Sewer contractors and town drainage crews need to see the inside of pipes that nobody can safely enter. They need a tethered, wheeled pipe inspection crawler with a hand-set lift that carries a pan-and-rotate camera. Two people lower it down a manhole, and it drives off dragging its tether through water, silt and grease. The operator stops it to look at joints and side connections. Offset joints drop it up to 20 mm. If power fails, the reel must be able to haul it back.

The reel and surface unit exist. They count distance and supply:
- a reversible 0 to 90 V drive line
- a switched 24 V line, which can give 48 V for one second
- 18 to 48 V for the camera
- a data pair, video and protective earth

The camera's barrel must be 76.2 mm across, to fit the crews' other carriers.

The maker is a small machine shop. It can pay for simple patterns, fixtures and hand moulds, but not for hardened production dies.

| Need | Target or limit |
|---|---|
| Volume | 120 a year |
| Pipe bore, ready to run | 457 to 1,219 mm |
| Pipe bore, refitted by the crew | from 203 mm |
| Mass, ready to run | 45 kg at most |
| Drive voltage; continuous power in all | 90 V; 200 W |
| Sealing | IP68, 10 m of water |
| Pull on the tether | 150 N at 0.25 m/s or more |
| Light runs | 0.5 m/s or more |
| Stopped, power on | holds its place on a slope |
| Power lost | can be hauled back |
| Step at a joint | 20 mm drop without damage |
| Camera axis, raised | 400 mm or more above a flat floor |
| View | 120° or more to each side, at any angle round the pipe |

# The design

**What the pipe and the tether ask**

At a grip of 0.5, a pull of 150 N needs 300 N of weight, or 31 kg. The crawler should therefore weigh between 31 and 45 kg, so a dense body does no harm. Ten metres of water is 1 bar. For the 20 mm drop I take 880 N on one front tyre, an estimate still to be tested.

**Filling a 457 mm pipe without jamming**

Large soft tyres climb joints best. I take bought 4.10/3.50-4 tyres, 267 mm across, with centres 306 mm apart. Their shoulders lie on a 453 mm circle, so 4 mm is left in the smallest pipe.

For 203 mm pipe the lift comes off and the camera lies in a trough of 38.5 mm radius in the body. Small wheels of 111 mm then lie on a 198 mm circle. Two of them always sit on the middle hubs. The large wheels twist 60° onto their hubs, and one dog-point screw locks each.

**One motor for six hubs**

| Question | Taken | Rejected, and why |
|---|---|---|
| Motors | one | one a side: it could steer, but the pipe already guides the crawler |
| Gears between axles 144 mm apart | three idlers, all gears 24 teeth, module 1.5 | one idler: 48 teeth are 75 mm over the tips, in a body 70 mm high; two idlers: neighbouring wheels turn against each other |
| Holding still | worm | spur gears: the worm's 34:1 would take a bevel pair and at least one more step, and at every stop only a brake that slips when hauled would hold them |
| Speeds | two gears | one ratio: 150 N × 0.5 m/s / 0.43 = 174 W at the motor shaft, too much for a 200 W supply after motor losses |
| Letting go | ball-lock clutch | sliding dogs: 40 N m at 16.2 mm is 2.5 kN, which at a friction of 0.15 takes 370 N to slide |
| Lift | parallelogram | single mast: tilts the camera 53° between its end positions |

The motor gives 140 W at 3,000 rpm, or 0.445 N m. Change gears of 18:70 or 30:58 drive a single-start worm and a 34-tooth wheel. At a friction of 0.1 the worm's efficiency is 0.43.

- Low gear: 0.445 × 3.89 × 34 × 0.43 = 25 N m. On a 133.5 mm radius that is 187 N at 0.32 m/s.
- High gear: 0.64 m/s with half the pull.

The crank that shifts the gears rests on dead centre in both. Pointed tooth ends turn the free motor into mesh.

**Holding still, yet letting go**

The worm's lead angle is 4.8° and its friction angle about 6°, so at rest it locks. That would also stop the reel from hauling the crawler back, so the clutch sits after the worm wheel.

Six balls carry the torque into conical pockets of a dog on the rear shaft, and a collar keeps them in. At the 40 N m peak the balls push the collar off with 68 N at a friction of 0.05, but only 1 N at 0.15. A 24 V solenoid holds it on with 90 N, and a 5 N spring helps it off.

**Axles that meet a 20 mm step**

The tyre's centre overhangs the needle bearing by 97 mm, and bearing and inner bush are close together. A tyre load therefore bears about seven times on the needles: 880 N × 7 = 6.2 kN. An HK2012 bears 10.1 kN statically on fully hard steel. My journals must be stainless for the seals and reach about 54 HRC, which leaves about 7.5 kN.

**Keeping water and oil apart**

Behind each hub sits a twin-lip seal for 3 bar, one lip to the oil and one to the water. Cords in milled grooves seal plates, sump, gearbox and side cover. A sand-cast wall can leak through its pores, so each body is impregnated and tested with air at 3 bar under water before painting.

**Raising the eye**

Links of 216 mm swing from 15° to 68° and set the pan axis 300, 387 or 444 mm above the floor. Camera and cradle weigh about 5 kg: 49 N × 209 mm = 10.2 N m when lowered. Disc springs squeeze the lower pivots: 8 faces × 2,200 N × 0.1 × 6.8 mm = 12 N m. The lift therefore stays put while the two lock pins are out. But wet or greasy pivots could drop it on a hand, so a spring must carry 7 N m and be tried with greased pivots: they then hold 10.2 − 7 = 3 N m lowered and 7 − 4 = 3 N m raised. Its kind and its place on the links are still to be worked out. With the camera off, the spring could throw the links up, so both pins must be in before the band is opened.

**Turning the camera without winding its leads**

A 12-way slip ring gives endless rotation. Both axes use the same 0.45 N m gearmotor.

- Rotation: 0.45 × 46/18 = 1.15 N m, for a rating of 1 N m. Its friction clutch slips at 640 N × 0.1 × 18.7 mm = 1.2 N m.
- Pan: 0.45 × 32/18 = 0.8 N m, for a rating of 0.5 N m. Its clutch should slip at 0.6 N m, but at a friction of 0.1 it grips only 410 N × 0.1 × 9.4 mm = 0.4 N m, less than the rating. It therefore needs a stronger spring, of 0.6 N m / (0.1 × 9.4 mm) = 640 N, and must then be tested. Pins stop the head at ±135°.

The drag of the neck seal has still to be measured.

**What each piece is made of, and how**

| Pieces | Material | Process and what it asks |
|---|---|---|
| Body | brass CC754S | sand-cast with a cored sump, then milled; one pattern suits 120 a year |
| Gearbox | brass C360 | milled from block |
| Side plates | stainless 304 | milled from plate |
| Sump cover, side cover, retainer, links, lock blocks, pivot washers | stainless 304 | laser-cut flat; holes finished afterwards |
| Cross shaft, stub axles | stainless 420 | turned, stub axles' teeth cut, hardened, journals ground |
| Drive and change gears, flank idlers, worm and pinion shafts | 42CrMo4 | turned, teeth cut, hardened |
| Clutch dog, cage, collar | 16MnCr5 | turned, case-hardened, ground |
| Clutch fork; crank, shoe, pivot bushes | phosphor bronze | laser-cut; turned |
| Hubs, motor can, knob, pivot spacers, lower pivot screws, rear cap, neck, trunnions, pan caps, lens ring | stainless 303 | turned |
| Camera pinions and pan gear; roll gear and pan idlers | stainless 303; brass C360 | turned, hobbed |
| Wheel spacers, small cores, lift frame, saddle, camera housing, fork, head | aluminium 6061-T6 | turned, milled or laser-cut, anodised |
| Rims | steel DC01 | spun over one mandrel, painted |
| Small tyres | NBR | moulded onto their cores |
| Motor plate, tray; tray steady | aluminium 5052-H32; acetal | laser-cut; tray bent once |
| Lamp cover; boards | acrylic; FR4 | milled; etched and populated |

Bought: motors, worm wheel, solenoid, bearings, seals, springs, tyres, connectors, slip ring, sensors, zoom module, window and lock pins.

Edges left as cut would hurt hands, so those of rails, head, saddle and rims are broken by 0.5 mm before painting or anodising. The other outer edges that the model draws sharp, such as those of links, cradle plates and side cover, the sloping ends of the arm covers and the saddle's bore, are filed to match.

**Leads**

The tether plugs into a 12-pole connector on the gearbox. Keyed plugs for motor, solenoid and camera lie under the side cover. A 6 mm jumper runs up the left rear link to the camera, where one board makes 12 V and another drives motors and lamps. Earth has its own core and screw.

**Putting together and service**

1. Press the bearings onto the worm shaft, then fit it from the rear.
2. Lift worm wheel and clutch into the sump, and slide the cross shaft through them.
3. Fit solenoid and sump cover, then gear trains, side plates and axle seals. Fill with oil to the level plug.
4. Add change gears, gearbox, lift and hubs.
5. Build the camera from its nose backward, and clamp it in the saddle.
6. Twist on the wheels.

The camera comes off with one band and one plug. Gearbox and camera each have an air valve for leak tests.

**Check against the brief**

| Target | Verdict |
|---|---|
| 120 a year | met for the tooling: no hardened dies; not shown for the shop's capacity, as the hours per crawler are still to be worked out |
| 457 mm pipe | to be tested: driving leaves 4 mm across the tyres, which the tolerances of bought tyres and of pipes could use up (the wheel spacers must then be shortened), and nearly 15 mm over the lowered camera; with the fork turned diagonally and the head panned about 60°, a corner of the head clears the roof by about 8 mm. With the lowest stop at 18°, not 15°, the camera would stand 216 × (0.309 − 0.259) = 11 mm higher, and that corner would hit by about 3 mm |
| 1,219 mm pipe | met for driving; the camera stands about 140 mm below the pipe's centre |
| 203 mm pipe | missed until clamps for the camera in the trough are designed: they must hold it through a 20 mm drop and stay clear of the pipe. Then to be tested: 5 mm free across the wheels. Four more small wheels come in the box |
| 45 kg | to be weighed: 39.5 kg by the mass budget, but about 42 kg by an estimate from the pieces' volumes, which leaves 3 kg for the brake and the lift's spring |
| 90 V | met: the drive motor is made for 90 V |
| 200 W | to be tested: clutch 10 W and camera up to 25 W leave 165 W, less what the brake's coil takes; 150 N × 0.25 m/s / 0.43 = 87 W at the motor shaft asks an efficiency of 53%, and somewhat more with the coil, seal drag and rolling, but full load would ask over 85%, so the surface unit must hold the drive line to 165 W, which at 2.8 A is 59 V, and to less by what the brake's coil takes; whether it can be set so is to be asked of the buyer |
| IP68, 10 m | to be tested |
| 150 N at 0.25 m/s | to be tested on the large tyres: 187 N at 0.32 m/s, before seal drag and rolling, though the limit of 165 W slows it at that pull unless the motor is over 85% efficient; missed on the small wheels in a 203 mm pipe, where even high gear runs at only 0.23 m/s (asked below) |
| 0.5 m/s | met on the large tyres: 0.64 m/s on the flat and 0.57 m/s in a 457 mm pipe, where they roll on their shoulders; missed on the small wheels, at most 0.27 m/s; meeting both speeds there takes a third gear, so will 0.23 m/s do for the buyer? |
| Holds on a slope | to be tested: the worm locks at a friction of 0.1, but creeps below 0.08, which vibration or slick oil could bring; the brake is lifted then, so if it creeps, the worm needs a flatter lead |
| Hauled back | to be tested: little push is left at a friction of 0.15, and the reel must also overcome the brake; should the collar stick, its land must be made steeper and the solenoid stronger |
| 20 mm drop | to be tested: the needles hold, but the hub's M8 joint sees 880 N × 82 mm = 72 N m; whether the nut's preload keeps the hub seated under that must first be worked out, and the axle's end made thicker if not |
| Camera at 400 mm | met, 444 mm |
| Barrel of 76.2 mm | met: the camera tube is 76.2 mm across |
| Lowered by two people | to be tested: 45 kg, the most that it may weigh, is about 221 N on each of the bridle's two ropes; the load for which ropes and swaged ends must be rated is still to be fixed |
| View of 120° a side | met: 135°, with endless rotation; in a 457 mm pipe with the lift at its lowest stop, as above |

Two more weaknesses stay open:
- Without power the crawler also rolls free on a slope, so the tether must hold it. It can't when the crawler stands uphill of the reel, so a spring brake, lifted by the 24 V line, must hold the rear shaft yet slip when hauled; its torque is to be worked out and tried on a slope, and room made for it, as worm wheel and clutch fill the shaft from gear to gear.
- The flank gears would pit if one mesh carried the whole rated torque with shocks for long: an estimated 1,890 MPa against 1,150 allowed. What each mesh really carries must be worked out, and the teeth widened to suit: for the whole torque, from 6 mm to 6 × (1,890 / 1,150)² = 16 mm.

The brake, the lift's spring, the trough's clamps, the stronger pan spring and the flank gears' wider teeth aren't in the model that follows, and hold up its release. So does the buyer's answer on speed, since a third gear would change the gearbox of every crawler.

design.py (build123d, millimetres) builds the pieces and their assembly, and ends with product, the parts list, where each made piece names the folder of its shop programs. Its other words: bodies: what moves as one, the first standing still; joins: how the copies of a body hold; joints: a tree, each at 0 in the pose drawn; stops: copies that meet at the end of a range; loops: pins that close a linkage; couples: gears, screws, belts and cables; followers: pushed along until they touch; rolls: how it runs on the floor; cables: drawn only; order: each copy with the way it comes from, and how far; show: about six seconds of the product at work; comes_out: pulls right out; along: threaded on before the wire is fixed; pushed: stays until it is moved on; yearly: how many are made in a year; spec: the ratings, loads, sizes and flows of such a product; drives: what moves each axis; tools: tool points with their payload. Part 1 of 5:

FILE: design.py
"""Sewer inspection crawler: six driven hubs, four balloon tyres, a hand-set lift and a pan-and-rotate camera."""

from dataclasses import dataclass
from functools import cache
from math import acos, atan, atan2, cos, degrees, hypot, pi, radians, sin, sqrt, tan

from build123d import *


# x is forward, y to the left. Chassis heights are measured from the axles, lift heights from the floor.
RIGHT, LEFT = -1, 1
SIDES = (RIGHT, LEFT)
UP, DOWN, AHEAD, ASTERN = (0, 0, 1), (0, 0, -1), (1, 0, 0), (-1, 0, 0)

# ---------------------------------------------------------------- wheels
TYRE_D = 267  # 4.10/3.50-4
AXLE_Z = TYRE_D / 2
AXLE_PITCH = 144
REAR, MIDDLE, FRONT = -AXLE_PITCH, 0, AXLE_PITCH
AXLE_TURN = {REAR: 75, MIDDLE: 0, FRONT: 180}
WHEEL_Y = 153  # the tyres go into an 18 in (457 mm) pipe
TREAD_PITCHES = 26
BEAD_R = 50.8  # 4 in bead seat
RIM_D, RIM_HALF, RIM_T, RIM_FLANGE_Z, RIM_BORE = 127, 33, 1.5, 26.5, 53
RIM_BEND = 4
RIM_SCREW_R, RIM_SCREWS = 37, 4
VALVE_TURN, VALVE_Z, VALVE_LEAN = 20, 13.5, 45
SPACER_D, SPACER_Y = 92, 57
SPACER_L = WHEEL_Y - RIM_T - SPACER_Y
HUB_D, HUB_FLANGE, HUB_L = 58, 7, 17
HUB_Y = 66  # behind the hub stands the boss for the axle's bearing and seal
HUB_LOBE_D, HUB_NUT_Z, HUB_WASHER = 37, 11, (8.4, 20, 2.5)
HUB_SCREW_R, SCALLOP_AT, SCALLOP_R, LOBES = 23.5, 26, 11.5, 3
TWIST = 180 / LOBES
LUG_AT, LUG_R, LUG_T = 25.3, 10, 4
LUG_PLAY, PILOT_PLAY, LOBE_PLAY = 0.3, 0.3, 1  # room for anodising and silt: behind the lugs, across the one pilot, across the lobes
HUB_NECK_D, UNDERCUT_AT, UNDERCUT_STOP = 35, 25.1, 0.6  # the undercut ends so many degrees before the lobe's middle
LOCK_SCREW_L, LOCK_DOG_D, LOCK_DOG_L = 16, 4, 3
SMALL_D, SMALL_CORE_D, SMALL_W, SMALL_WEB, SMALL_SKIRT, SMALL_GROOVES = 111, 88, 16, 4, 2, 18  # 4.375 in wheel
SMALL_SHOULDER = 8  # the bevel on which it runs in an 8 in (203 mm) pipe

# ---------------------------------------------------------------- body
BODY_HALF, BODY_H, BODY_REAR = 49, 35, -212  # 4 of brass at the least stand between the oil and the water
TROUGH_R, TROUGH_Z, TROUGH_END, TROUGH_CORNER = 38.5, 31.5, -106, 8
BAND_SEATS = [(145, 12, 0.25), *[(x, 24, 0.5) for x in (129, 53, -68)]]  # middle, width, depth; the front one has a step
HOOD_HALF, HOOD_TOP, HOOD_FOOT, HOOD_SLOPE, HOOD_FLANGE, HOOD_FLARE, HOOD_EDGE, HOOD_BLEND, HOOD_ROOT = 22, 69.5, -110, 10, 10, 10.5, 1.5, 3, 4
MOUNT_X, MOUNT_Y = (150, 88, 56, -68), 42
PLATE_T, PLATE_CORNER, PLATE_EDGE = 6, 6, 2
BOSS_D, BOSS_H, LEVEL_PLUG_X = 36, 19.5, -196  # the bosses' height is over the flank
PLATE_SCREW_X, PLATE_SCREW_Z, PLATE_CORNER_X = 25, 29.5, -199
POCKET_R, POCKET_DEPTH, POCKET_REAR = 20.5, 7, -184
SUMP_HALF_X, SUMP_HALF_Y, SUMP_TOP, SUMP_CORNER = 32, 35.5, 25.5, 8.5
SUMP_COVER, SUMP_SCREW_X, SUMP_SCREW_Y, OIL_PLUG_Y = (92, 84, 4), 40.5, 27, 20
CORD, CORD_GROOVE, CORD_LAND = 2, (2.5, 1.5), 2.6  # O-ring cord; width and depth of its groove; groove's middle from the opening
FINE_CORD, FINE_GROOVE = 1.5, (2, 1.15)
SEAT_GRIP, CUP_GRIP = 0.01, 0.02  # a pressed bearing's seat is so much smaller than its ring; a drawn cup's or a wrapped bush's (N6)
LEAD_IN = 0.5  # chamfer at the mouth of a seat

# ---------------------------------------------------------------- drive train
TRAIN_MODULE, TRAIN_TEETH, TRAIN_W, TRAIN_PLAY = 1.5, 24, 6, 0.5
TRAIN_STEP = TRAIN_MODULE * TRAIN_TEETH
IDLER_X = [axle + k * TRAIN_STEP for axle in (REAR, MIDDLE) for k in (1, 2, 3)]
TRAIN_Y = BODY_HALF - POCKET_DEPTH + TRAIN_PLAY
JOURNAL_D, JOURNAL_L, AXLE_HEX, AXLE_HEX_L, AXLE_END = 20, 22, 12, 5.5, 41.5
TRACK_END, SEAL_LEAD_D = 20, 17.7  # the journal runs on 1.5 past the seal's outer lip, then leads in at 30 degrees
HEX_FIT, END_FLOAT = AXLE_HEX - 0.08, 0.1
AXLE_NEEDLES, IDLER_NEEDLES = (JOURNAL_D, 26, 12), (8, 12, 8)  # drawn cups HK2012 and HK0808: bore, diameter, width
STUB_BUSH, THRUST_WASHER, AXLE_SEAL = (12, 14, 6), (JOURNAL_D + 0.1, 32, 1), (JOURNAL_D, 30, 6)
IDLER_HUB_D, IDLER_HUB_L, IDLER_PIN_L, IDLER_PIN_Y = 17, 2, 18, 34.5
GEAR_KEY, GEAR_KEY_L, DRIVE_HUB_D, DRIVE_HUB_L = 5, 12, 30, 14
WORM_MODULE, WORM_D, WORM_L, WHEEL_TEETH, WHEEL_W = 1.5, 18, 30, 34, 14
WORM_LEAD = pi * WORM_MODULE
WORM_Z = (WORM_D + WORM_MODULE * WHEEL_TEETH) / 2
WORM_NOSE, WORM_TAIL = 26, REAR - BODY_REAR  # from the worm's middle to the outer faces of its bearings
WORM_SEAL, WORM_SEAL_ROOM = (16, 28, 7), 1  # its back lies on the rear bearing's outer ring, with so much room ahead of it
WORM_TURN = (90 - AXLE_TURN[REAR]) * WHEEL_TEETH % 360
CLUTCH_PINS, CLUTCH_PIN_R, CLUTCH_PIN_D, CLUTCH_PIN_L, CLUTCH_PIN_OUT = 3, 17, 6, 14, 4
BALLS, BALL_D, BALL_R, BALL_Y, BALL_PLAY = 6, 6, 16.2, 20, 0.1
POCKET_LEAN, LAND_LEAN, CLUTCH_PLAY, CLUTCH_STROKE = 20, 9, 0.2, 5  # half angles of the balls' pockets and of the collar's land
DOG_BORE, DOG_D, DOG_STOP_D, DOG_KEY, DOG_KEY_L = 22, 32, 42, 6, 18
CAGE_FLANGE_D, CAGE_FLANGE_END, CAGE_FLOOR, CAGE_END = 44, 15.5, 14, 32
COLLAR_D, COLLAR_BORE, COLLAR_GROOVE_D, COLLAR_AT, COLLAR_END, LAND_RUN = 49, 38, 43, 7.5, 28, 0.8
FORK_Y, FORK_T, FORK_EYE, FORK_HALF, FORK_SHORT = 21.6, 4, 14, 20, 12  # the fork's tips end so far short of the shaft's axis
SOLENOID_X, SOLENOID_Y, SOLENOID_D, SOLENOID_L, SOLENOID_WALL, SOLENOID_SCREW_R, PLUNGER_D = -187.5, 14, 28, 38, 4, 11, 14
CLUTCH_LEAD, LEAD_TUBE_L = (-26.5, 8), 56
CHANGE_MODULE, CHANGE_W, LOW_TEETH, HIGH_TEETH = 0.8, 6, (18, 70), (30, 58)
POINT_ANGLE, POINT_DEPTH = 60, 2.3  # of the pointed tooth ends
MOTOR_Z = WORM_Z - CHANGE_MODULE * sum(LOW_TEETH) / 2
SHIFT, SHIFT_GROOVE, SHIM_T, LOW_AT = 13, 8.2, 1, 4.5  # these stations run aft from the body's rear face
HIGH_AT = LOW_AT + CHANGE_W + SHIFT_GROOVE
CLIP_AT = HIGH_AT + CHANGE_W + SHIFT
CRANK_AT, CRANK_Z = LOW_AT + CHANGE_W + SHIFT_GROOVE / 2 + SHIFT / 2, 33
RETAINER_D, RETAINER_T, RETAINER_SCREW_R = 48, 4, 18.5
MOTOR_D, MOTOR_L, MOTOR_AT, MOTOR_PILOT, MOTOR_SCREW_R = 50, 100, 48, 27, 19
PINION_END, PINION_SCREW_AT = 45.5, 41.5
BACKLASH = 0.08  # times the module

# ---------------------------------------------------------------- gearbox
BOX_HALF, BOX_L, BOX_CORNER, BOX_NOTCH, BOX_LUG, BOX_ROUND, NOTCH_EDGE = 41, 80, 6, 12.5, 12, 3, 4
GEAR_ROOM_R, GEAR_ROOM_FLOOR, GEAR_ROOM_CORNER, GEAR_ROOM_DEPTH = 29.5, -21, 14, 43
BOX_TOP_SCREW, BOX_LOW_SCREW, BOX_LOW_SEAT = (34.5, 63.5), (30, -27.5), 40
BOX_DOWELS = ((-25, 63), (16, -29.5))
WIRE_ROOM_AT, WIRE_ROOM_Z, WIRE_ROOM_SIZE, WIRE_ROOM_DEPTH = 58, 24.5, (18, 42), 62
PLUG_BAY_L, PLUG_BAY_DEPTH, PLUG_PAIR, PLUG_PAIRS_AT = 31, 8, (7, 6, 18), (62, 54, 43)
LID_AT, LID_Z, LID_SIZE, LID_SCREWS, LID_SEAL = 38.5, 24.5, (73, 65, 6), (31.5, 28), (64, 48)
CRANK_D, CRANK_DISC, KNOB_D, KNOB_L = 23, 10, 26, 11
DETENT_R, DETENT_L, DETENT_BALL, DETENT_HOLE, DETENT_CATCH = 9, 9, 2.5, 2, 0.5
EARTH_Z, LUG_PLATE, LUG_REACH, LUG_BARREL = 30, 0.8, 7.5, 7
CAN_D, CAN_L, CAN_SEAT_D, CAN_SPIGOT, CAN_SEAL_AT, CAN_SCREW_AT = 60, 74, 57, 13, 9.3, 4
CAN_MOUTH_D, CAN_MOUTH_L = 58.4, 6.5  # the seal passes the screws' holes untouched
TEST_VALVE_AT, PURGE_VALVE_AT, VALVE_THREAD_L = (-30, 31), (22, 0), 6  # in gearbox and rear cap
SOCKET_Y, SOCKET_Z, BRIDLE_Y, BRIDLE_Z = 14, 45, 34, -15
ROPE_D, JUMPER_D = 9, 6

# ---------------------------------------------------------------- lift
LINK_L, LINK_W, LINK_T, LINK_EYE, LINK_CRANK = 216, 17, 6, 20, 4
LIFT_HIGH, LIFT_LOW = 68, 15  # at the lowest stop the head turns freely in an 18 in (457 mm) pipe
LIFT_STEPS = (LIFT_HIGH, (LIFT_HIGH + LIFT_LOW) / 2, LIFT_LOW)
REAR_PIVOT, FRONT_PIVOT = Vector(-157, 200), Vector(-17, 194)
RISE = Vector(cos(radians(LIFT_HIGH)), sin(radians(LIFT_HIGH))) * LINK_L
RAIL_Y, RAIL_T, RAIL_X, RAIL_Z, RAIL_NOSE = 28, 8, (-180, 229), (169.5, 212), ((190, 169.5), (215, 185))
FOOT_X, FOOT_W, FOOT_EAR, FOOT_H, FOOT_SCREW_X, FOOT_SCREW_Z = (MOUNT_X[1], MOUNT_X[3]), 24, 6, 27, 6, 18
NOSE_BLOCK, NOSE_BLOCK_AT, NOSE_SCREW, NOSE_BOLT = (45, 16), Vector(205.5, 194), Vector(191, 196), Vector(211, 194)
STANDOFF_L, BUSH_D, BUSH_FLANGE, BUSH_SEAT = 10, 18, 1.9, 10
LINK_Y = RAIL_Y + RAIL_T + STANDOFF_L + BUSH_FLANGE
# Two disc springs at each lower pivot stand 1.75 free and press with 2.2 kN as drawn, 2.7 kN nearly flat. At a friction of 0.1 the eight bush flanges
# then hold 12 to 14.5 N m, against 10.2 N m of weight. The screws are turned in until the lift holds 13 N m, and their nuts are locked.
PIVOT_SPRING, PIVOT_WASHER_T, PIVOT_L, PIVOT_THREAD_L, UPPER_SHOULDER = (10.2, 20, 1.25, 1.4), 2, 37.5, 15.5, 10
PIVOT_HEX, PIVOT_HEAD_T, PIVOT_NECK_D, PIVOT_NECK_L, PIVOT_FLATS, PIVOT_FLATS_L = 13, 3.5, 10, 4.4, 8.1, 3
LOCK_TURN, STOP_R, INDEX_R, SECTOR_R, PIN_D = 15, 14.5, 26, 33, 6
INDEX_D, STOP_SEAT, TIES_AT = PIN_D + 0.1, PIN_D - 0.02, (65, 165)
CRADLE_HALF, CRADLE_T, CRADLE_X, CRADLE_Z = 38, 8, (-86, 78), (382, 411)
CRADLE_SCREW_X, CRADLE_SCREW_Z = (-60, -7, 44), 396
SADDLE_U, SADDLE_Z, SADDLE_WAIST = (-232, -87), (-49, -24), 31
BAND_U, BAND_W, BAND_T = -138.5, 12.7, 0.7

# ---------------------------------------------------------------- camera; u runs along it from the pan axis
CAMERA_AT, CAMERA_PITCH = (161, 0, 444), 4  # the saddle holds it nose up
CAMERA_D, CAMERA_BORE, CAMERA_THREAD, CAMERA_LAND = 76.2, 69.85, 73, 70.4  # 3 in x 1/8 in tube
CAP_U, TUBE_U, NOSE_U, FORK_U = -378, -338, -116, -96
CAP_LAND_D, CAP_BORE, CAP_SCREW_AT = 71.6, 58, 5
SPIGOT_L, SPIGOT_SEAL, FORK_GAP, SPANNER_HOLE = 23, 17.3, 0.4, 4.5
NOSE_REAR = NOSE_U - SPIGOT_L
YOKE_D, YOKE_BEVEL, YOKE_HOLLOW, YOKE_WELL = 75.6, ((-79, 38.1), (-44, 21.3)), 54, 20
NECK_FLANGE_D, NECK_FLANGE_T, NECK_SCREW_R, NECK_SEAL_R, NECK_BEARING = 46, 4, 18.6, 9, 8
FINE_MODULE, PINION_TEETH, ROLL_TEETH, PAN_IDLER_TEETH, PAN_TEETH = 0.8, 18, 46, 30, 32
ROLL_MOTOR_Z = FINE_MODULE * (PINION_TEETH + ROLL_TEETH) / 2
PAN_IDLER_U = [-FINE_MODULE * (PAN_TEETH / 2 + k * PAN_IDLER_TEETH) for k in (0.5, 1.5)]
PAN_MOTOR_U = PAN_IDLER_U[1] - FINE_MODULE * (PAN_IDLER_TEETH + PINION_TEETH) / 2
FINE_W, ROLL_W, ROLL_WASHER, PAN_WASHER = 4, 6, 1.5, 0.5
# DIN 2093 disc springs: bore, diameter, thickness, fitted height. Free they stand 1.85 and 1.05; they press with about 640 and 410 N
ROLL_SPRING, PAN_SPRING = (16.3, 31.5, 0.8, 1.2), (8.2, 16, 0.6, 0.7)
GEARMOTOR_D, GEARMOTOR_L, GEARMOTOR_SCREW, GEARMOTOR_WALL = 16, 44, 6, 3
GEARMOTOR_SHAFT, GEARMOTOR_FLAT = 3, 1
UNIT_PLUG, UNIT_PLUG_SEAT, GEARMOTOR_PLUG_Y, COUPLER, NECK_SOCKET = (6, 3, 5), 3, 5, (4, 14), (5.9, 12)
POST_L, POSTS = 12, [(y, z) for y in (-22, 22) for z in (-9, 9)]
MOTOR_PLATE_U = NOSE_REAR - POST_L - GEARMOTOR_WALL
TRAY_U = MOTOR_PLATE_U - POST_L
TRAY_L, TRAY_W, TRAY_T, TRAY_Z, TRAY_TOP, SLIP_SCREW = 148.5, 54, 2, -20, 14, 9
STEADY_T, STEADY_TAB, STEADY_HOLE, STEADY_HOLE_Z = 3, 30, 40, 8
BOARD, BOARD_SCREWS, BOARD_AT, BOARD_POST = (60, 48, 1.6), (26, 20), (52, 113), 8
POWER_PLUGS = {"in": (-25, 0), "out": (25, 0)}
CONTROL_PLUGS = {"in": (-23, 0), "roll motor": (-5, 20), "roll sensor": (10, -20), "slip ring": (13, 0)}
ARM_Z, ARM_T, ARM_HALF, ARM_TAIL, ARM_SHOULDER = 25, 12, 25, (-83, 12), -69
ARM_FLOOR, ARM_SCREW, ARM_DOWEL = 8.2, (-66, 18), (-58, 15)
COVER_T, COVER_ROUND, COVER_RAMP, COVER_SCREW_U, COVER_SCREW_Y, COVER_SEAT = 12.5, 5, (1.2, -57), (-53, -16), 19.5, 6
COVER_NOSE_SCREW = 20.5
COVER_ROOM, COVER_DOME, COVER_DOME_SIZE = 1.2, 9, (27, 39)
PAN_CAP_D, PAN_CAP_T, PAN_CAP_SEAT, PAN_CAP_DEPTH = 22, 1.3, 16, 2
PAN_RANGE, PAN_STOP_R, PAN_STOP_D = 135, 15, 4
HEAD_H, HEAD_FRONT, HEAD_REAR, HEAD_LID = 23.5, 46, -28, 3
LID_NOTCH, LID_NOTCH_R = (23, 14), 2
HEAD_PLAN = [(HEAD_FRONT, 27), (17, 33), (-9, 33), (HEAD_REAR, 22)]
HEAD_ROOM, HEAD_WALL, HEAD_SCREW, ZOOM_SCREW = (36, 34), (32, 38), (19, 20.5), (12.5, 11)
LAMP_COVER, LAMP_LEDGE, LAMP_BOARD, LAMP_SCREW, LAMP_LEAD = (50.6, 43.6, 4), 1.8, (46, 39, 1), 18.6, (-16.3, -6)
LENS_THREAD, LENS_SHANK, LENS_RING_D, LENS_RING_T, LENS_SPANNER, WINDOW_D, WINDOW_T = 26, 28, 32, 1.2, 27, 24, 3

COARSE = {2: 0.4, 2.5: 0.45, 3: 0.5, 4: 0.7, 5: 0.8, 6: 1, 8: 1.25}
DRILL_POINT = 140
EDGE_BREAK = 0.5  # on cut edges that hands meet


# ================================================================ features
@dataclass
class Holes:
    """A group of like holes: their mouths, the way in, diameter and depth."""

    name: str
    at: list
    way: tuple
    d: float
    depth: float
    tapped: float = 0  # length of thread
    pitch: float = 0  # if not coarse
    reamed: bool = False
    head: tuple = ()  # counterbore: diameter, depth
    sink: float = 0  # countersink's diameter
    through: bool = False
    point: float = DRILL_POINT

    @property
    def core(self):
        """Diameter of the drill."""
        return round(self.d - (self.pitch or COARSE[self.d]), 2) if self.tapped else round(self.d - 0.2, 1) if self.reamed else self.d

    @property
    def drilled(self):
        """Depth of the drill's full diameter."""
        return self.depth + (0.8 if self.reamed and not self.through else 0)

    def outline(self):
        sized = self.tapped or self.depth
        if self.head:
            mouth = [(self.head[0], 0), self.head, (self.d, self.head[1])]
        elif self.sink:
            mouth = [(self.sink, 0), (self.d, (self.sink - self.d) / 2)]
        else:
            mouth = [(self.d, 0)]
        core = [(self.core, sized), (self.core, self.drilled)] if self.drilled > sized else []
        point = 0 if self.through else self.core / 2 / tan(radians(self.point / 2))
        return list(dict.fromkeys([(0, 0), *mouth, (self.d, sized), *core, (0, self.drilled + point)]))


def corners(profile):
    """A turned profile's points (diameter, height, and a chamfer if there is one) as (radius, height)."""
    points = [Vector(p[0] / 2, p[1]) for p in profile]
    out = []
    for k, (given, p) in enumerate(zip(profile, points)):
        neighbours = (points[k - 1], points[(k + 1) % len(points)])
        out += [p + (q - p).normalized() * given[2] for q in neighbours] if len(given) > 2 else [p]
    return [(p.X, p.Y) for p in out]


def half_section(profile):
    with BuildSketch(Plane.XZ) as sketch:
        with BuildLine():
            Polyline(*corners(profile), close=True)
        make_face()
    return sketch.sketch


def turned(profile):
    with BuildPart() as part:
        revolve(half_section(profile), Axis.Z)
    return part.part


def drill(groups):
    """Cuts the holes in the piece being built."""
    for holes in groups:
        hole = turned(holes.outline())
        add([Plane(tuple(at), z_dir=holes.way).location * hole for at in holes.at], mode=Mode.SUBTRACT)


def break_edges(part):
    """Breaks the edges round the top and bottom of the piece being built."""
    levels = part.edges().group_by(Axis.Z)
    chamfer([*levels[0], *levels[-1]], EDGE_BREAK)


def sleeve(bore, d, length, chamfer=0.0):
    edge = (chamfer,) if chamfer else ()
    return [(bore, 0, *(edge if bore else ())), (d, 0, *edge), (d, length, *edge), (bore, length, *(edge if bore else ()))]


def polar(r, angle):
    return (r * cos(radians(angle)), r * sin(radians(angle)))


def bolt_circle(r, count, start=0):
    return [polar(r, start + 360 * k / count) for k in range(count)]


def four(a, b):
    return [(-a, -b), (a, -b), (a, b), (-a, b)]


def disc(d, at=(0, 0)):
    with BuildSketch() as sketch:
        with Locations(at):
            Circle(d / 2)
    return sketch.sketch


def panel(width, height, corner, at=(0, 0)):
    with BuildSketch() as sketch:
        with Locations(at):
            RectangleRounded(width, height, corner)
    return sketch.sketch


def hexagon(across):
    with BuildSketch() as sketch:
        RegularPolygon(across / 2, 6, major_radius=False)
    return sketch.sketch


def grown(outline, amount):
    with BuildSketch() as sketch:
        add(outline)
        offset(amount=amount)
    return sketch.sketch


def groove(path, width):
    """The plan of a seal's groove, along the edge of path."""
    with BuildSketch() as sketch:
        add(grown(path, width / 2))
        add(grown(path, -width / 2), mode=Mode.SUBTRACT)
    return sketch.sketch


def keyway(width, top):
    with BuildSketch() as sketch:
        Rectangle(top, width, align=(Align.MIN, Align.CENTER))
    return sketch.sketch


def key_plan(width, length, at=0):
    with BuildSketch() as sketch:
        with Locations((at, 0)):
            SlotOverall(length, width)
    return sketch.sketch


def curved_slot(r, start, sweep, width):
    with BuildSketch() as sketch:
        with BuildLine(mode=Mode.PRIVATE) as middle:
            CenterArc((0, 0), r, start, sweep)
        SlotArc(middle.wire(), width)
    return sketch.sketch


def tip_d(module, teeth):
    return module * (teeth + 2)


def root_d(module, teeth):
    return module * (teeth - 2.5)


@cache
def tooth_gaps(module, teeth):
    """The gaps of a 20 degree involute gear, one of whose teeth lies on x."""
    pitch_r = module * teeth / 2
    base_r, root_r, out_r = pitch_r * cos(radians(20)), root_d(module, teeth) / 2, pitch_r + 1.05 * module
    involute = lambda r: degrees(tan(acos(base_r / r)) - acos(base_r / r))
    half_gap = lambda r: (90 + degrees(BACKLASH)) / teeth - involute(pitch_r) + involute(max(r, base_r))
    start_r = max(base_r, root_r)
    flank = [start_r, (start_r + out_r) / 2, out_r]
    with BuildSketch() as gap:
        with BuildLine():
            for hand in (-1, 1):
                ThreePointArc(*[polar(r, hand * half_gap(r)) for r in flank])
                if start_r > root_r:
                    Line(polar(root_r, hand * half_gap(root_r)), polar(start_r, hand * half_gap(root_r)))
            Line(polar(root_r, -half_gap(root_r)), polar(root_r, half_gap(root_r)))
            Polyline(polar(out_r, -half_gap(out_r)), (out_r + module / 4, 0), polar(out_r, half_gap(out_r)))
        make_face()
    with BuildSketch() as gaps:
        with PolarLocations(0, teeth, 180 / teeth):
            add(gap.sketch)
    return gaps.sketch


def hob(module, teeth, start, width):
    """Cuts teeth in the blank being built."""
    extrude(Pos(0, 0, start) * tooth_gaps(module, teeth), width, dir=UP, mode=Mode.SUBTRACT)


def point_r(module, teeth):
    """The teeth are pointed from here outward, as far in as their mates reach."""
    return module * (teeth - 2) / 2


def point_teeth(module, teeth, face, way):
    """Points the teeth of the gear being built, by a V along each gap of the face that looks that way."""
    rise = POINT_DEPTH + 0.2
    half = rise * tan(radians(POINT_ANGLE / 2))
    with BuildPart(mode=Mode.PRIVATE) as vee:
        with BuildSketch(Plane.YZ) as side:
            Polygon((0, 0), (half, rise), (0, rise), align=None)
        revolve(side.sketch, Axis.Z, 180)
        with BuildSketch(Plane.YZ):
            Polygon((0, 0), (half, rise), (-half, rise), align=None)
        extrude(amount=3 * module)
    for first in (1, 3):
        with Locations(Plane((0, 0, face), AHEAD, way).offset(-POINT_DEPTH)):
            with PolarLocations(point_r(module, teeth), teeth // 2, first * 180 / teeth):
                add(vee.part, mode=Mode.SUBTRACT, clean=False)


# ================================================================ standard parts
def socket_screw(profile, key, top, depth):
    with BuildPart() as part:
        revolve(half_section(profile), Axis.Z)
        extrude(Pos(0, 0, top) * hexagon(key), -depth, mode=Mode.SUBTRACT)
    return part.part


@cache
def make_cap_screw(d, length):
    """ISO 4762"""
    head, key = {2: (3.8, 1.5), 2.5: (4.5, 2), 3: (5.5, 2.5), 4: (7, 3), 5: (8.5, 4), 8: (13, 6)}[d]
    return socket_screw([(0, -length), (d, -length, d / 10), (d, 0), (head, 0), (head, d, d / 10), (0, d)], key, d, 0.55 * d)


@cache
def make_button_screw(d, length):
    """ISO 7380"""
    head, key, high = {3: 5.7, 4: 7.6, 5: 9.5, 8: 14}[d], {3: 2, 4: 2.5, 5: 3, 8: 5}[d], 0.55 * d
    dome = [(head, 0), (head, 0.15 * high), (0.9 * head, 0.4 * high), (0.68 * head, 0.75 * high), (0.44 * head, high)]
    return socket_screw([(0, -length), (d, -length, d / 10), (d, 0), *dome, (0, high)], key, high, 0.35 * d)


def sunk_d(d):
    return round(2.24 * d, 2)


@cache
def make_sunk_screw(d, length):
    """ISO 10642"""
    key = {2: 1.3, 3: 2, 4: 2.5, 5: 3}[d]
    return socket_screw([(0, -length), (d, -length, d / 10), (d, (d - sunk_d(d)) / 2), (sunk_d(d), 0), (0, 0)], key, 0, 0.44 * d)


@cache
def make_set_screw(d, length):
    """ISO 4026"""
    return socket_screw([(0, -length), (d, -length, d / 10), (d, 0), (0, 0)], d / 2, 0, d / 2)


def make_dog_screw():
    """ISO 4028, M6"""
    shoulder = LOCK_DOG_L - LOCK_SCREW_L
    return socket_screw([(0, -LOCK_SCREW_L), (LOCK_DOG_D, -LOCK_SCREW_L, 0.4), (LOCK_DOG_D, shoulder), (6, shoulder, 0.5), (6, 0), (0, 0)], 3, 0, 3)


@cache
def make_shoulder_screw(length):
    """ISO 7379, 8 mm shoulder, M6"""
    return socket_screw([(0, -length - 11), (6, -length - 11, 0.6), (6, -length), (7.97, -length), (7.97, 0), (13, 0), (13, 5.5, 0.6), (0, 5.5)], 4, 5.5, 3.3)


@cache
def make_nut(d, across, high, collar=0):
    with BuildPart() as part:
        extrude(hexagon(across), high)
        revolve(half_section([(0, 0), (across, 0), (1.3 * across, 0.12 * across), (1.3 * across, high - 0.12 * across), (across, high), (0, high)]), Axis.Z, mode=Mode.INTERSECT)
        if collar:
            revolve(half_section([(0, high), (across - 0.8, high), (across - 0.8, high + collar, 0.9), (0, high + collar)]), Axis.Z)
        extrude(disc(d), high + collar, mode=Mode.SUBTRACT)
    return part.part


@cache
def make_ring(bore, d, length):
    """Washer, shim, bush, spacer or pane."""
    return turned(sleeve(bore, d, length))


@cache
def make_needle_cup(bore, d, width):
    """Cup and needles as one ring, with the play that it has once pressed in"""
    return turned(sleeve(bore + 0.03, d, width, 0.3))


@cache
def make_disc_spring(bore, d, thickness, height):
    """DIN 2093, as fitted; it stands on its outer edge."""
    return turned([(bore, height - thickness), (d - 1, 0), (d, 0), (d, thickness), (bore + 1, height), (bore, height)])


@cache
def make_dowel(d, length):
    """ISO 2338"""
    return turned(sleeve(0, d, length, d / 10))


BEARINGS = {625: (5, 16, 5), 6800: (10, 19, 5), 6805: (25, 37, 7), 7000: (10, 26, 8), 7001: (12, 28, 8)}


@cache
def make_bearing(number, inner=False):
    bore, d, width = BEARINGS[number]
    land = bore + 0.32 * (d - bore)
    return turned([(bore, 0, 0.3), (land, 0), (land, width), (bore, width, 0.3)] if inner else [(land + 0.5, 0), (d, 0, 0.3), (d, width, 0.3), (land + 0.5, width)])


@cache
def make_lip_seal(bore, d, width):
    return turned([(d, 0), (d, width, 0.3), (bore, width), (bore + 1.4, width / 2), (bore, 0.2 * width), (bore + 2.4, 0.2 * width), (bore + 2.4, width / 2), (d - 2, width / 2), (d - 2, 0)])


@cache
def make_twin_seal(bore, d, width):
    """Two sprung lips back to back: the pressure on either side shuts the lip that faces it."""
    half = [(d, 0, 0.3), (d - 2, 0), (d - 2, 0.4 * width), (bore + 2.6, 0.4 * width), (bore + 2.6, 0.5), (bore + 1, 0.5), (bore, 1)]
    return turned([*half, (bore + 1.4, width / 2), *[(across, width - z, *edge) for across, z, *edge in half[::-1]]])


def make_oil_seal(bore, d, width):
    """DIN 3760 A; its lip faces z = 0."""
    return turned([(d, 0, 0.3), (d, width), (bore + 2, width), (bore, 1.5), (bore + 1, 0.8), (bore + 3, 0.8), (bore + 3, width - 2), (d - 2, width - 2), (d - 2, 0)])


@cache
def make_ball(d):
    with BuildPart() as ball:
        Sphere(d / 2)
    return ball.part


@cache
def make_o_ring(bore, cord):
    with BuildPart() as part:
        Torus((bore + cord) / 2, cord / 2)
    return part.part


def make_cord(path, cord):
    """An O-ring as it lies in a groove along the edge of path."""
    line = path.face().outer_wire()
    with BuildPart() as part:
        with BuildSketch(Plane(line @ 0, x_dir=UP, z_dir=line % 0)):
            Circle(cord / 2)
        sweep(path=line)
    return part.part


@cache
def make_key(size, length):
    """DIN 6885 A"""
    with BuildPart() as part:
        extrude(key_plan(size, length), size)
    return part.part


def make_e_clip():
    """DIN 6799, size 9"""
    with BuildPart() as part:
        with BuildSketch():
            Circle(9.25)
            Circle(4.5, mode=Mode.SUBTRACT)
            Rectangle(10, 7.6, align=(Align.MIN, Align.CENTER), mode=Mode.SUBTRACT)
        extrude(amount=1.1)
    return part.part


@cache
def make_oil_plug():
    """DIN 908, M10 x 1"""
    return socket_screw([(0, -8), (10, -8, 0.6), (10, 0), (14, 0), (14, 3, 0.4), (0, 3)], 5, 3, 5)


@cache
def make_air_valve():
    """Tank valve M8 x 1 for a tyre gauge's chuck, with its face seal and sealing cap."""
    with BuildPart() as valve:
        revolve(half_section([(0, -VALVE_THREAD_L), (8, -VALVE_THREAD_L, 0.6), (8, 4), (9.5, 4), (9.5, 13, 1), (0, 13)]), Axis.Z)
        extrude(hexagon(11), 3.5)
    return valve.part


@cache
def make_plug_pair():
    """An in-line plug in its socket, drawn as one piece"""
    with BuildPart() as pair:
        extrude(panel(*PLUG_PAIR[:2], 1), PLUG_PAIR[2] / 2)
        extrude(panel(PLUG_PAIR[0] - 1, PLUG_PAIR[1] - 1, 0.5), -PLUG_PAIR[2] / 2)
    return pair.part


@cache
def make_coupler():
    """A round in-line plug in its socket, drawn as one piece"""
    d, length = COUPLER
    return turned([(0, 0), (d, 0, 0.5), (d, length / 2), (d - 0.6, length / 2), (d - 0.6, length, 0.5), (0, length)])


def unit_socket():
    """The keyed socket in a gearmotor or the zoom module."""
    with BuildSketch() as sketch:
        Rectangle(*UNIT_PLUG[:2])
        chamfer(sketch.vertices().group_by(Axis.Y)[-1], 0.8)
    return sketch.sketch


@cache
def make_unit_plug():
    """Its housing is 0.02 tight in the socket, which holds it by friction."""
    with BuildPart() as plug:
        extrude(Pos(0, 0, UNIT_PLUG_SEAT) * grown(unit_socket(), 0.01), UNIT_PLUG[2], dir=DOWN)
    return plug.part


# ================================================================ body; its origin is the middle axle
FLANK = {side: Plane((0, side * BODY_HALF, 0), AHEAD, (0, side, 0)) for side in SIDES}
REAR_FACE = Plane((BODY_REAR, 0, 0), (0, 1, 0), AHEAD)
PLATE_SCREWS = [(x, hand * PLATE_SCREW_Z) for x in [axle + way * PLATE_SCREW_X for axle in (REAR, MIDDLE, FRONT) for way in (-1, 1)][:-1] for hand in (-1, 1)]
PLATE_SCREWS += [(FRONT + x, z) for x, z in (polar(PLATE_SCREW_Z, -45), polar(PLATE_SCREW_Z, 45))]
TROUGH_SCREWS = [(x, z) for x, z in PLATE_SCREWS if x > TROUGH_END and z > 0]  # their holes lie outside the seal, and go through into the trough
PLATE_SCREWS += [(x, PLATE_SCREW_Z) for x in (PLATE_CORNER_X, AXLE_PITCH / 2)]
PLATE_SUNK_SCREW = (PLATE_CORNER_X, -PLATE_SCREW_Z)
SUMP_SCREWS = [(way * SUMP_SCREW_X, k * SUMP_SCREW_Y) for way in (-1, 1) for k in (-1, 0, 1)]
RETAINER_SCREWS = bolt_circle(RETAINER_SCREW_R, 3, 90)
BOX_TOP_SCREWS = [(side * BOX_TOP_SCREW[0], BOX_TOP_SCREW[1]) for side in SIDES]
BOX_LOW_SCREWS = [(side * BOX_LOW_SCREW[0], BOX_LOW_SCREW[1]) for side in SIDES]
POCKET_Y = BODY_HALF - POCKET_DEPTH
CROSS_HOLE_D, IDLER_WELL_D, IDLER_WELL_Y, WINDOW_Y = DRIVE_HUB_D + 1, IDLER_HUB_D + 1, POCKET_Y - IDLER_HUB_L, SOLENOID_Y + SOLENOID_WALL
WORM_BORE_L, WORM_RELIEF, PILOT_RELIEF = WORM_TAIL + WORM_NOSE + END_FLOAT, (20, 1), (11, 1)
WORM_SEAT_L = BEARINGS[7001][2] + WORM_SEAL[2] + WORM_SEAL_ROOM
SOLENOID_BORE = Holes("solenoid", [(SOLENOID_X, -POCKET_Y, 0)], (0, 1, 0), PLUNGER_D + 0.5, POCKET_Y + WINDOW_Y, head=(SOLENOID_D + 0.2, POCKET_Y + SOLENOID_Y), through=True)
SOLENOID_SCREWS = Holes("solenoid screws", [(SOLENOID_X, WINDOW_Y, hand * SOLENOID_SCREW_R) for hand in (-1, 1)], (0, -1, 0), 3.4, SOLENOID_WALL, through=True)

BODY_HOLES = [
    *[Holes("plate screws", [(x, side * BODY_HALF, z) for x, z in [*PLATE_SCREWS, PLATE_SUNK_SCREW] if (x, z) not in TROUGH_SCREWS], (0, -side, 0), 4, 8.6, tapped=7.5) for side in SIDES],
    *[Holes("trough screws", [(x, side * BODY_HALF, z) for x, z in TROUGH_SCREWS], (0, -side, 0), 4, 14, tapped=7.5) for side in SIDES],
    *[Holes("idler pins", [(x, side * IDLER_WELL_Y, 0) for x in IDLER_X], (0, -side, 0), 7.98, IDLER_WELL_Y - IDLER_PIN_Y, reamed=True, sink=8.8) for side in SIDES],
    SOLENOID_BORE,
    SOLENOID_SCREWS,
    Holes("lift and clamp screws", [(x, side * MOUNT_Y, BODY_H) for x in MOUNT_X for side in SIDES], DOWN, 4, 8.8, tapped=7.2),
    Holes("sump screws", [(REAR + x, y, -BODY_H) for x, y in SUMP_SCREWS], UP, 4, 8.6, tapped=7.5),
    Holes("gearbox screws", [(BODY_REAR, y, z) for y, z in BOX_LOW_SCREWS], AHEAD, 5, 14, tapped=11.5),
    Holes("flange screws", [(BODY_REAR, y, z) for y, z in BOX_TOP_SCREWS], AHEAD, 5, HOOD_FLANGE + 0.5, tapped=HOOD_FLANGE + 0.5, through=True),
    Holes("gearbox dowels", [(BODY_REAR, y, z) for y, z in BOX_DOWELS], AHEAD, 4, 6, reamed=True),
    Holes("retainer screws", [(BODY_REAR, y, WORM_Z + z) for y, z in RETAINER_SCREWS], AHEAD, 3, 9, tapped=7),
    Holes("clutch lead", [(BODY_REAR, *CLUTCH_LEAD)], AHEAD, 5, 16, through=True),
]


def flank_outline(corner=0):
    with BuildSketch() as sketch:
        with Locations((BODY_REAR, 0)):
            Rectangle(FRONT - BODY_REAR, 2 * BODY_H, align=(Align.MIN, Align.CENTER))
        if corner:
            fillet(sketch.vertices().group_by(Axis.X)[0], corner)
        with Locations((FRONT, 0)):
            Circle(BODY_H)
    return sketch.sketch


def gear_pocket():
    return key_plan(2 * POCKET_R, FRONT - POCKET_REAR + 2 * POCKET_R, (FRONT + POCKET_REAR) / 2)


def fork_window():
    return key_plan(2 * POCKET_R, REAR - POCKET_REAR + 2 * POCKET_R, (REAR + POCKET_REAR) / 2)


def flank_seal_path():
    return grown(gear_pocket(), CORD_LAND + 1)


def sump_plan():
    return panel(2 * SUMP_HALF_X, 2 * SUMP_HALF_Y, SUMP_CORNER, (REAR, 0))


def sump_seal_path():
    return grown(sump_plan(), CORD_LAND)


def box_outline():
    """Gearbox and the hood's flange, seen along x."""
    return panel(2 * BOX_HALF, HOOD_TOP + BODY_H, BOX_CORNER, (0, (HOOD_TOP - BODY_H) / 2))


def hood_plan():
    flange = BODY_REAR + HOOD_FLANGE
    half = [(HOOD_FOOT, HOOD_HALF), (flange, HOOD_HALF), (flange, BOX_HALF), (BODY_REAR, BOX_HALF)]
    with BuildSketch() as sketch:
        Polygon(*half, *[(x, -y) for x, y in half[::-1]], align=None)
        fillet([v for v in sketch.vertices() if v.X == flange and abs(v.Y) == HOOD_HALF], HOOD_FLARE)
    return sketch.sketch


def trough_section():
    """The trough along x, from its axis outward, with a seat for each band clamp."""
    nose = FRONT + BODY_H + 1
    with BuildSketch() as sketch:
        with Locations((TROUGH_END, 0)):
            Rectangle(nose - TROUGH_END, TROUGH_R, align=Align.MIN)
        fillet(sketch.vertices().group_by(Axis.X)[0].sort_by(Axis.Y)[-1], TROUGH_CORNER)
        for x, width, depth in BAND_SEATS:
            with Locations((x, TROUGH_R + depth - TROUGH_CORNER)):
                SlotCenterToCenter(width - 2 * sqrt(2 * TROUGH_CORNER * depth - depth**2), 2 * TROUGH_CORNER)
    return sketch.sketch


def worm_bore():
    """From the rear face: one seat for the worm's rear bearing and its seal, one for its front bearing."""
    rear_d, front_d, end = BEARINGS[7001][1], BEARINGS[7000][1], WORM_BORE_L + WORM_RELIEF[1]
    rear = [(rear_d + 2 * LEAD_IN, 0), (rear_d, LEAD_IN), (rear_d, WORM_SEAT_L)]
    return [(0, 0), *rear, (front_d, WORM_SEAT_L, LEAD_IN), (front_d, WORM_BORE_L), (WORM_RELIEF[0], WORM_BORE_L), (WORM_RELIEF[0], end), (0, end)]


def pressed_seat(d, width, relief=None, grip=SEAT_GRIP):
    """With its lead-in, and room behind it for the inner ring."""
    d -= grip
    floor = [(relief[0], width), (relief[0], width + relief[1]), (0, width + relief[1])] if relief else [(0, width)]
    return turned([(0, 0), (d + 2 * LEAD_IN, 0), (d, LEAD_IN), (d, width), *floor])


def make_body():
    with BuildPart() as body:
        # hood over the worm, with its sloping front and the flange for the gearbox
        extrude(Pos(0, 0, BODY_H) * hood_plan(), HOOD_TOP - BODY_H, dir=UP)
        chamfer([e for e in body.edges().group_by(Axis.Z)[-1] if abs(abs(e.center().Y) - HOOD_HALF) < 0.01 or e.geom_type == GeomType.CIRCLE], HOOD_EDGE)
        extrude(REAR_FACE * box_outline(), HOOD_FOOT - BODY_REAR, dir=AHEAD, mode=Mode.INTERSECT)
        with BuildSketch(Plane.XY.offset(BODY_H)):
            with Locations((HOOD_FOOT - HOOD_BLEND, 0)):
                Rectangle(2 * HOOD_SLOPE, 2 * BOX_HALF, align=(Align.MIN, Align.CENTER))
            with Locations((HOOD_FOOT, 0)):
                RectangleRounded(2 * HOOD_SLOPE, 2 * HOOD_HALF, HOOD_BLEND, align=(Align.MAX, Align.CENTER), mode=Mode.SUBTRACT)
        slope = Vector(-HOOD_SLOPE, 0, HOOD_TOP - BODY_H)
        extrude(amount=slope.length + 1, dir=slope.normalized(), mode=Mode.SUBTRACT)
        with BuildSketch(Plane.XZ):
            with Locations((HOOD_FOOT - HOOD_SLOPE - HOOD_EDGE, HOOD_TOP)):
                Polygon((0, 0), (HOOD_BLEND, -HOOD_BLEND), (HOOD_BLEND, 0), align=None)
        extrude(amount=HOOD_HALF, both=True, mode=Mode.SUBTRACT)
        extrude(Plane.XZ * flank_outline(), BODY_HALF, both=True)
        deck = body.faces().filter_by(Plane.XY).sort_by(Axis.Z)[1]
        fillet([e for e in deck.edges() if BODY_REAR + 1 < e.center().X < TROUGH_END and abs(e.center().Y) < BODY_HALF - 1], HOOD_ROOT)
        # trough for the camera
        half = Pos(0, 0, TROUGH_Z) * trough_section()
        revolve(half, Axis((0, 0, TROUGH_Z), ASTERN), 180, mode=Mode.SUBTRACT)
        extrude([half.face(), half.face().mirror(Plane.XZ)], BODY_H - TROUGH_Z, dir=UP, mode=Mode.SUBTRACT)
        # gear train in each flank
        for side, flank in FLANK.items():
            extrude(flank * gear_pocket(), -POCKET_DEPTH, mode=Mode.SUBTRACT)
            extrude(flank * groove(flank_seal_path(), CORD_GROOVE[0]), CORD_GROOVE[1], dir=(0, -side, 0), mode=Mode.SUBTRACT)
            with Locations([Plane((x, side * POCKET_Y, 0), z_dir=(0, -side, 0)) for x in (MIDDLE, FRONT)]):
                add(pressed_seat(*STUB_BUSH[1:], grip=CUP_GRIP), mode=Mode.SUBTRACT)
            with Locations([Plane((x, side * POCKET_Y, 0), z_dir=(0, -side, 0)) for x in IDLER_X]):
                add(turned(sleeve(0, IDLER_WELL_D, IDLER_HUB_L)), mode=Mode.SUBTRACT)
        extrude(Plane.XZ * disc(CROSS_HOLE_D, (REAR, 0)), BODY_HALF, both=True, mode=Mode.SUBTRACT)
        # sump for worm wheel and clutch, and the window for the clutch's fork
        extrude(FLANK[LEFT] * fork_window(), WINDOW_Y - BODY_HALF, mode=Mode.SUBTRACT)
        extrude(Pos(0, 0, -BODY_H) * sump_plan(), BODY_H + SUMP_TOP, mode=Mode.SUBTRACT)
        extrude(Pos(0, 0, -BODY_H) * groove(sump_seal_path(), CORD_GROOVE[0]), CORD_GROOVE[1], dir=UP, mode=Mode.SUBTRACT)
        with Locations(REAR_FACE):
            with Locations((0, WORM_Z)):
                add(turned(worm_bore()), mode=Mode.SUBTRACT)
            with Locations((0, MOTOR_Z)):
                add(pressed_seat(*BEARINGS[625][1:], PILOT_RELIEF), mode=Mode.SUBTRACT)
        drill(BODY_HOLES)
    return body.part


PLATE_LAND_D, PLATE_SCREW_SEAT, PLATE_PIN_HOLE = 23, 3.6, (8.04, 3.7)
THRUST_SEAT = (THRUST_WASHER[1] + 1, THRUST_WASHER[2] + END_FLOAT - TRAIN_PLAY)  # diameter and depth
CUP_AT, AXLE_SEAL_AT = THRUST_SEAT[1] + 0.1, BOSS_H - AXLE_SEAL[2]
CUP_SEAT_D, CUP_END = AXLE_NEEDLES[1] - CUP_GRIP, CUP_AT + AXLE_NEEDLES[2]
AXLE_BORE = [
    (0, 0), (THRUST_SEAT[0], 0), THRUST_SEAT, (CUP_SEAT_D, THRUST_SEAT[1], LEAD_IN), (CUP_SEAT_D, CUP_END), (PLATE_LAND_D, CUP_END),
    (PLATE_LAND_D, AXLE_SEAL_AT), (AXLE_SEAL[1], AXLE_SEAL_AT), (AXLE_SEAL[1], BOSS_H - LEAD_IN), (AXLE_SEAL[1] + 2 * LEAD_IN, BOSS_H), (0, BOSS_H),
]

def side_plate_holes(side):
    """In the plate's own frame z points outward, so y is up on the right and down on the left."""
    face = lambda points: [(x, -side * z, PLATE_T) for x, z in points]
    level_plug = Holes("level plug", face([(LEVEL_PLUG_X, 0)]), DOWN, 10, PLATE_T, tapped=PLATE_T, pitch=1, through=True)
    return [
        Holes("plate screws", face(PLATE_SCREWS), DOWN, 4.5, PLATE_T, head=(8, PLATE_T - PLATE_SCREW_SEAT), through=True),
        Holes("corner screw", face([PLATE_SUNK_SCREW]), DOWN, 4.5, PLATE_T, sink=sunk_d(4), through=True),
    ] + [level_plug] * (side == RIGHT)


def make_side_plate(side):
    with BuildPart() as plate:
        extrude(flank_outline(PLATE_CORNER), PLATE_T)
        chamfer(plate.edges().group_by(Axis.Z)[-1], PLATE_EDGE)
        with Locations([(x, 0) for x in (REAR, MIDDLE, FRONT)]):
            Cylinder(BOSS_D / 2, BOSS_H, align=(Align.CENTER, Align.CENTER, Align.MIN))
            add(turned(AXLE_BORE), mode=Mode.SUBTRACT)
        with Locations([(x, 0) for x in IDLER_X]):
            add(pressed_seat(*PLATE_PIN_HOLE, grip=0), mode=Mode.SUBTRACT)
        drill(side_plate_holes(side))
    return plate.part


def make_right_plate():
    return make_side_plate(RIGHT)


def make_left_plate():
    return make_side_plate(LEFT)


SUMP_COVER_HOLES = [Holes("oil plug", [(0, OIL_PLUG_Y, SUMP_COVER[2])], DOWN, 10, SUMP_COVER[2], tapped=SUMP_COVER[2], pitch=1, through=True)]


def make_sump_cover():
    """Its plug drains the sump and both gear trains. They are filled upright, to the level plug in the right side plate, with synthetic gear oil ISO VG 220."""
    with BuildPart() as cover:
        extrude(panel(*SUMP_COVER[:2], 6), SUMP_COVER[2])
        with Locations(SUMP_SCREWS):
            Hole(2.25)
        drill(SUMP_COVER_HOLES)
    return cover.part


# ================================================================ axles and gear train; z = 0 is the body's flank
TRAIN_TIP = tip_d(TRAIN_MODULE, TRAIN_TEETH)
TRAIN_AT = TRAIN_Y - BODY_HALF
THREAD_AT = JOURNAL_L + AXLE_HEX_L
HEX_TURNED = 13.4
AXLE_THREAD = (8, THREAD_AT + 2, AXLE_END)  # diameter, from, to
CENTRE_HOLE = Holes("centre hole", [(0, 0, AXLE_END)], DOWN, 2.5, 4, sink=4)
AXLE_TIP = [
    (JOURNAL_D, TRACK_END), (SEAL_LEAD_D, JOURNAL_L), (HEX_TURNED, JOURNAL_L), (HEX_TURNED, THREAD_AT, 0.4), (6.4, THREAD_AT), (6.4, AXLE_THREAD[1]), (8, AXLE_THREAD[1]), (8, AXLE_END, 0.8),
    *[(d, AXLE_END - z) for d, z in CENTRE_HOLE.outline()[1:]],
]
TRAIN_END = TRAIN_AT + TRAIN_W  # this face runs on the thrust washer
STUB_JOURNAL = (STUB_BUSH[0] - 0.03, END_FLOAT - POCKET_DEPTH - STUB_BUSH[2], TRAIN_AT)  # diameter, from, to
STUB_AXLE = [(0, STUB_JOURNAL[1]), (*STUB_JOURNAL[:2], 0.5), STUB_JOURNAL[::2], (TRAIN_TIP, TRAIN_AT), (TRAIN_TIP, TRAIN_END), (JOURNAL_D, TRAIN_END), *AXLE_TIP]
DOG_SEAT = (DOG_BORE - 0.04, WHEEL_W / 2 + END_FLOAT, BODY_HALF - DRIVE_HUB_L - END_FLOAT)  # diameter, from, to
CROSS_TIP = [(d, z + BODY_HALF, *edge) for d, z, *edge in AXLE_TIP]
CROSS_SHAFT = [*[(d, -z, *edge) for d, z, *edge in CROSS_TIP[::-1]], (JOURNAL_D, DOG_SEAT[1]), (*DOG_SEAT[:2], 0.4), (*DOG_SEAT[::2], 0.3), (JOURNAL_D, DOG_SEAT[2]), *CROSS_TIP]
# size, length, middle and floor of the keys for the right gear, the left gear and the dog
CROSS_KEYS = [*[(GEAR_KEY, GEAR_KEY_L, side * (BODY_HALF - DRIVE_HUB_L / 2), 7) for side in SIDES], (DOG_KEY, DOG_KEY_L, (CAGE_FLOOR + DOG_SEAT[2]) / 2, 7.5)]
DRIVE_BORE, DRIVE_KEYWAY = JOURNAL_D + 0.02, (GEAR_KEY, 12.3)
DRIVE_GEAR = [(DRIVE_BORE, -DRIVE_HUB_L, 0.4), (DRIVE_HUB_D, -DRIVE_HUB_L, 0.4), (DRIVE_HUB_D, TRAIN_AT), (TRAIN_TIP, TRAIN_AT), (TRAIN_TIP, TRAIN_END), (DRIVE_BORE, TRAIN_END, 0.4)]
IDLER_BORE = IDLER_NEEDLES[1] - 0.02
IDLER = [(IDLER_BORE, -IDLER_HUB_L, 0.4), (IDLER_HUB_D, -IDLER_HUB_L, 0.3), (IDLER_HUB_D, 0), (TRAIN_TIP, 0), (TRAIN_TIP, TRAIN_W), (IDLER_BORE, TRAIN_W, 0.4)]


def hex_flats():
    with BuildSketch() as sketch:
        Circle(JOURNAL_D / 2)
        add(hexagon(HEX_FIT), mode=Mode.SUBTRACT)
    return sketch.sketch


def make_stub_axle():
    with BuildPart() as axle:
        revolve(half_section(STUB_AXLE), Axis.Z)
        hob(TRAIN_MODULE, TRAIN_TEETH, TRAIN_AT, TRAIN_W)
        extrude(Pos(0, 0, JOURNAL_L) * hex_flats(), AXLE_HEX_L, dir=UP, mode=Mode.SUBTRACT)
    return axle.part


def key_seat(size, length, middle, floor):
    """The floor of a key's seat in a shaft along z; the key stands toward x."""
    return Plane((floor, 0, middle), UP, AHEAD) * key_plan(size, length)


def make_cross_shaft():
    with BuildPart() as shaft:
        revolve(half_section(CROSS_SHAFT), Axis.Z)
        for side in SIDES:
            extrude(Pos(0, 0, side * (BODY_HALF + JOURNAL_L)) * hex_flats(), AXLE_HEX_L, dir=(0, 0, side), mode=Mode.SUBTRACT)
        for key in CROSS_KEYS:
            extrude(key_seat(*key), key[0], mode=Mode.SUBTRACT)
    return shaft.part


def make_drive_gear():
    with BuildPart() as gear:
        revolve(half_section(DRIVE_GEAR), Axis.Z)
        hob(TRAIN_MODULE, TRAIN_TEETH, TRAIN_AT, TRAIN_W)
        extrude(keyway(*DRIVE_KEYWAY), -DRIVE_HUB_L, mode=Mode.SUBTRACT)
    return gear.part


def make_idler():
    with BuildPart() as gear:
        revolve(half_section(IDLER), Axis.Z)
        hob(TRAIN_MODULE, TRAIN_TEETH, 0, TRAIN_W)
    return gear.part


# ================================================================ worm drive and neutral clutch
WORM_TIP, WORM_ROOT = WORM_D + 2 * WORM_MODULE, WORM_D - 2.5 * WORM_MODULE
WORM_GAP = WORM_LEAD / 2 + 0.1 - 2.5 * WORM_MODULE * tan(radians(20))  # width of the groove's floor
WORM_END, WORM_CLIP = WORM_TAIL + CLIP_AT + 3.3, WORM_TAIL + CLIP_AT
WORM_JOURNALS = [(10.01, -WORM_NOSE, 8 - WORM_NOSE), (12.01, WORM_TAIL - 8, WORM_TAIL)]  # diameter (k5), from, to
WORM_TRACK = (WORM_SEAL[0], WORM_NOSE - 2, WORM_TAIL - 11)  # for the seal, which goes on over a cone
WORM_SHAFT = [
    (0, -WORM_NOSE), (*WORM_JOURNALS[0][:2], 0.5), WORM_JOURNALS[0][::2], (14, 8 - WORM_NOSE), (14, -WORM_L / 2), (WORM_TIP, -WORM_L / 2, 1), (WORM_TIP, WORM_L / 2, 1), (14, WORM_L / 2),
    (14, WORM_NOSE - 4), WORM_TRACK[:2], WORM_TRACK[::2], (14, WORM_TAIL - 8), WORM_JOURNALS[1][:2], WORM_JOURNALS[1][::2], (11.96, WORM_TAIL), (11.96, WORM_CLIP), (9, WORM_CLIP), (9, WORM_CLIP + 1.15), (11.96, WORM_CLIP + 1.15), (11.96, WORM_END, 0.5), (0, WORM_END),
]
FEATHER, FEATHER_L, FEATHER_AT, FEATHER_FLOOR = 4, 28, 19, 3.5
WHEEL_R, WHEEL_BORE, WHEEL_HUB_D, WHEEL_PLAY = WORM_MODULE * WHEEL_TEETH / 2, JOURNAL_D + 0.05, 28, 0.06
WHEEL_TIP, WHEEL_HUB_END = tip_d(WORM_MODULE, WHEEL_TEETH) + WORM_MODULE, DRIVE_HUB_L + 2 * END_FLOAT - BODY_HALF
WORM_WHEEL = [(WHEEL_BORE, WHEEL_HUB_END, 0.4), (WHEEL_HUB_D, WHEEL_HUB_END, 0.5), (WHEEL_HUB_D, -WHEEL_W / 2), (WHEEL_TIP, -WHEEL_W / 2), (WHEEL_TIP, WHEEL_W / 2), (WHEEL_BORE, WHEEL_W / 2, 0.3)]
CLUTCH_PIN_AT = bolt_circle(CLUTCH_PIN_R, CLUTCH_PINS)
WHEEL_HOLES = [Holes("clutch pins", [(x, y, WHEEL_W / 2) for x, y in CLUTCH_PIN_AT], DOWN, CLUTCH_PIN_D - 0.02, CLUTCH_PIN_L - CLUTCH_PIN_OUT, reamed=True, sink=CLUTCH_PIN_D + 0.6)]
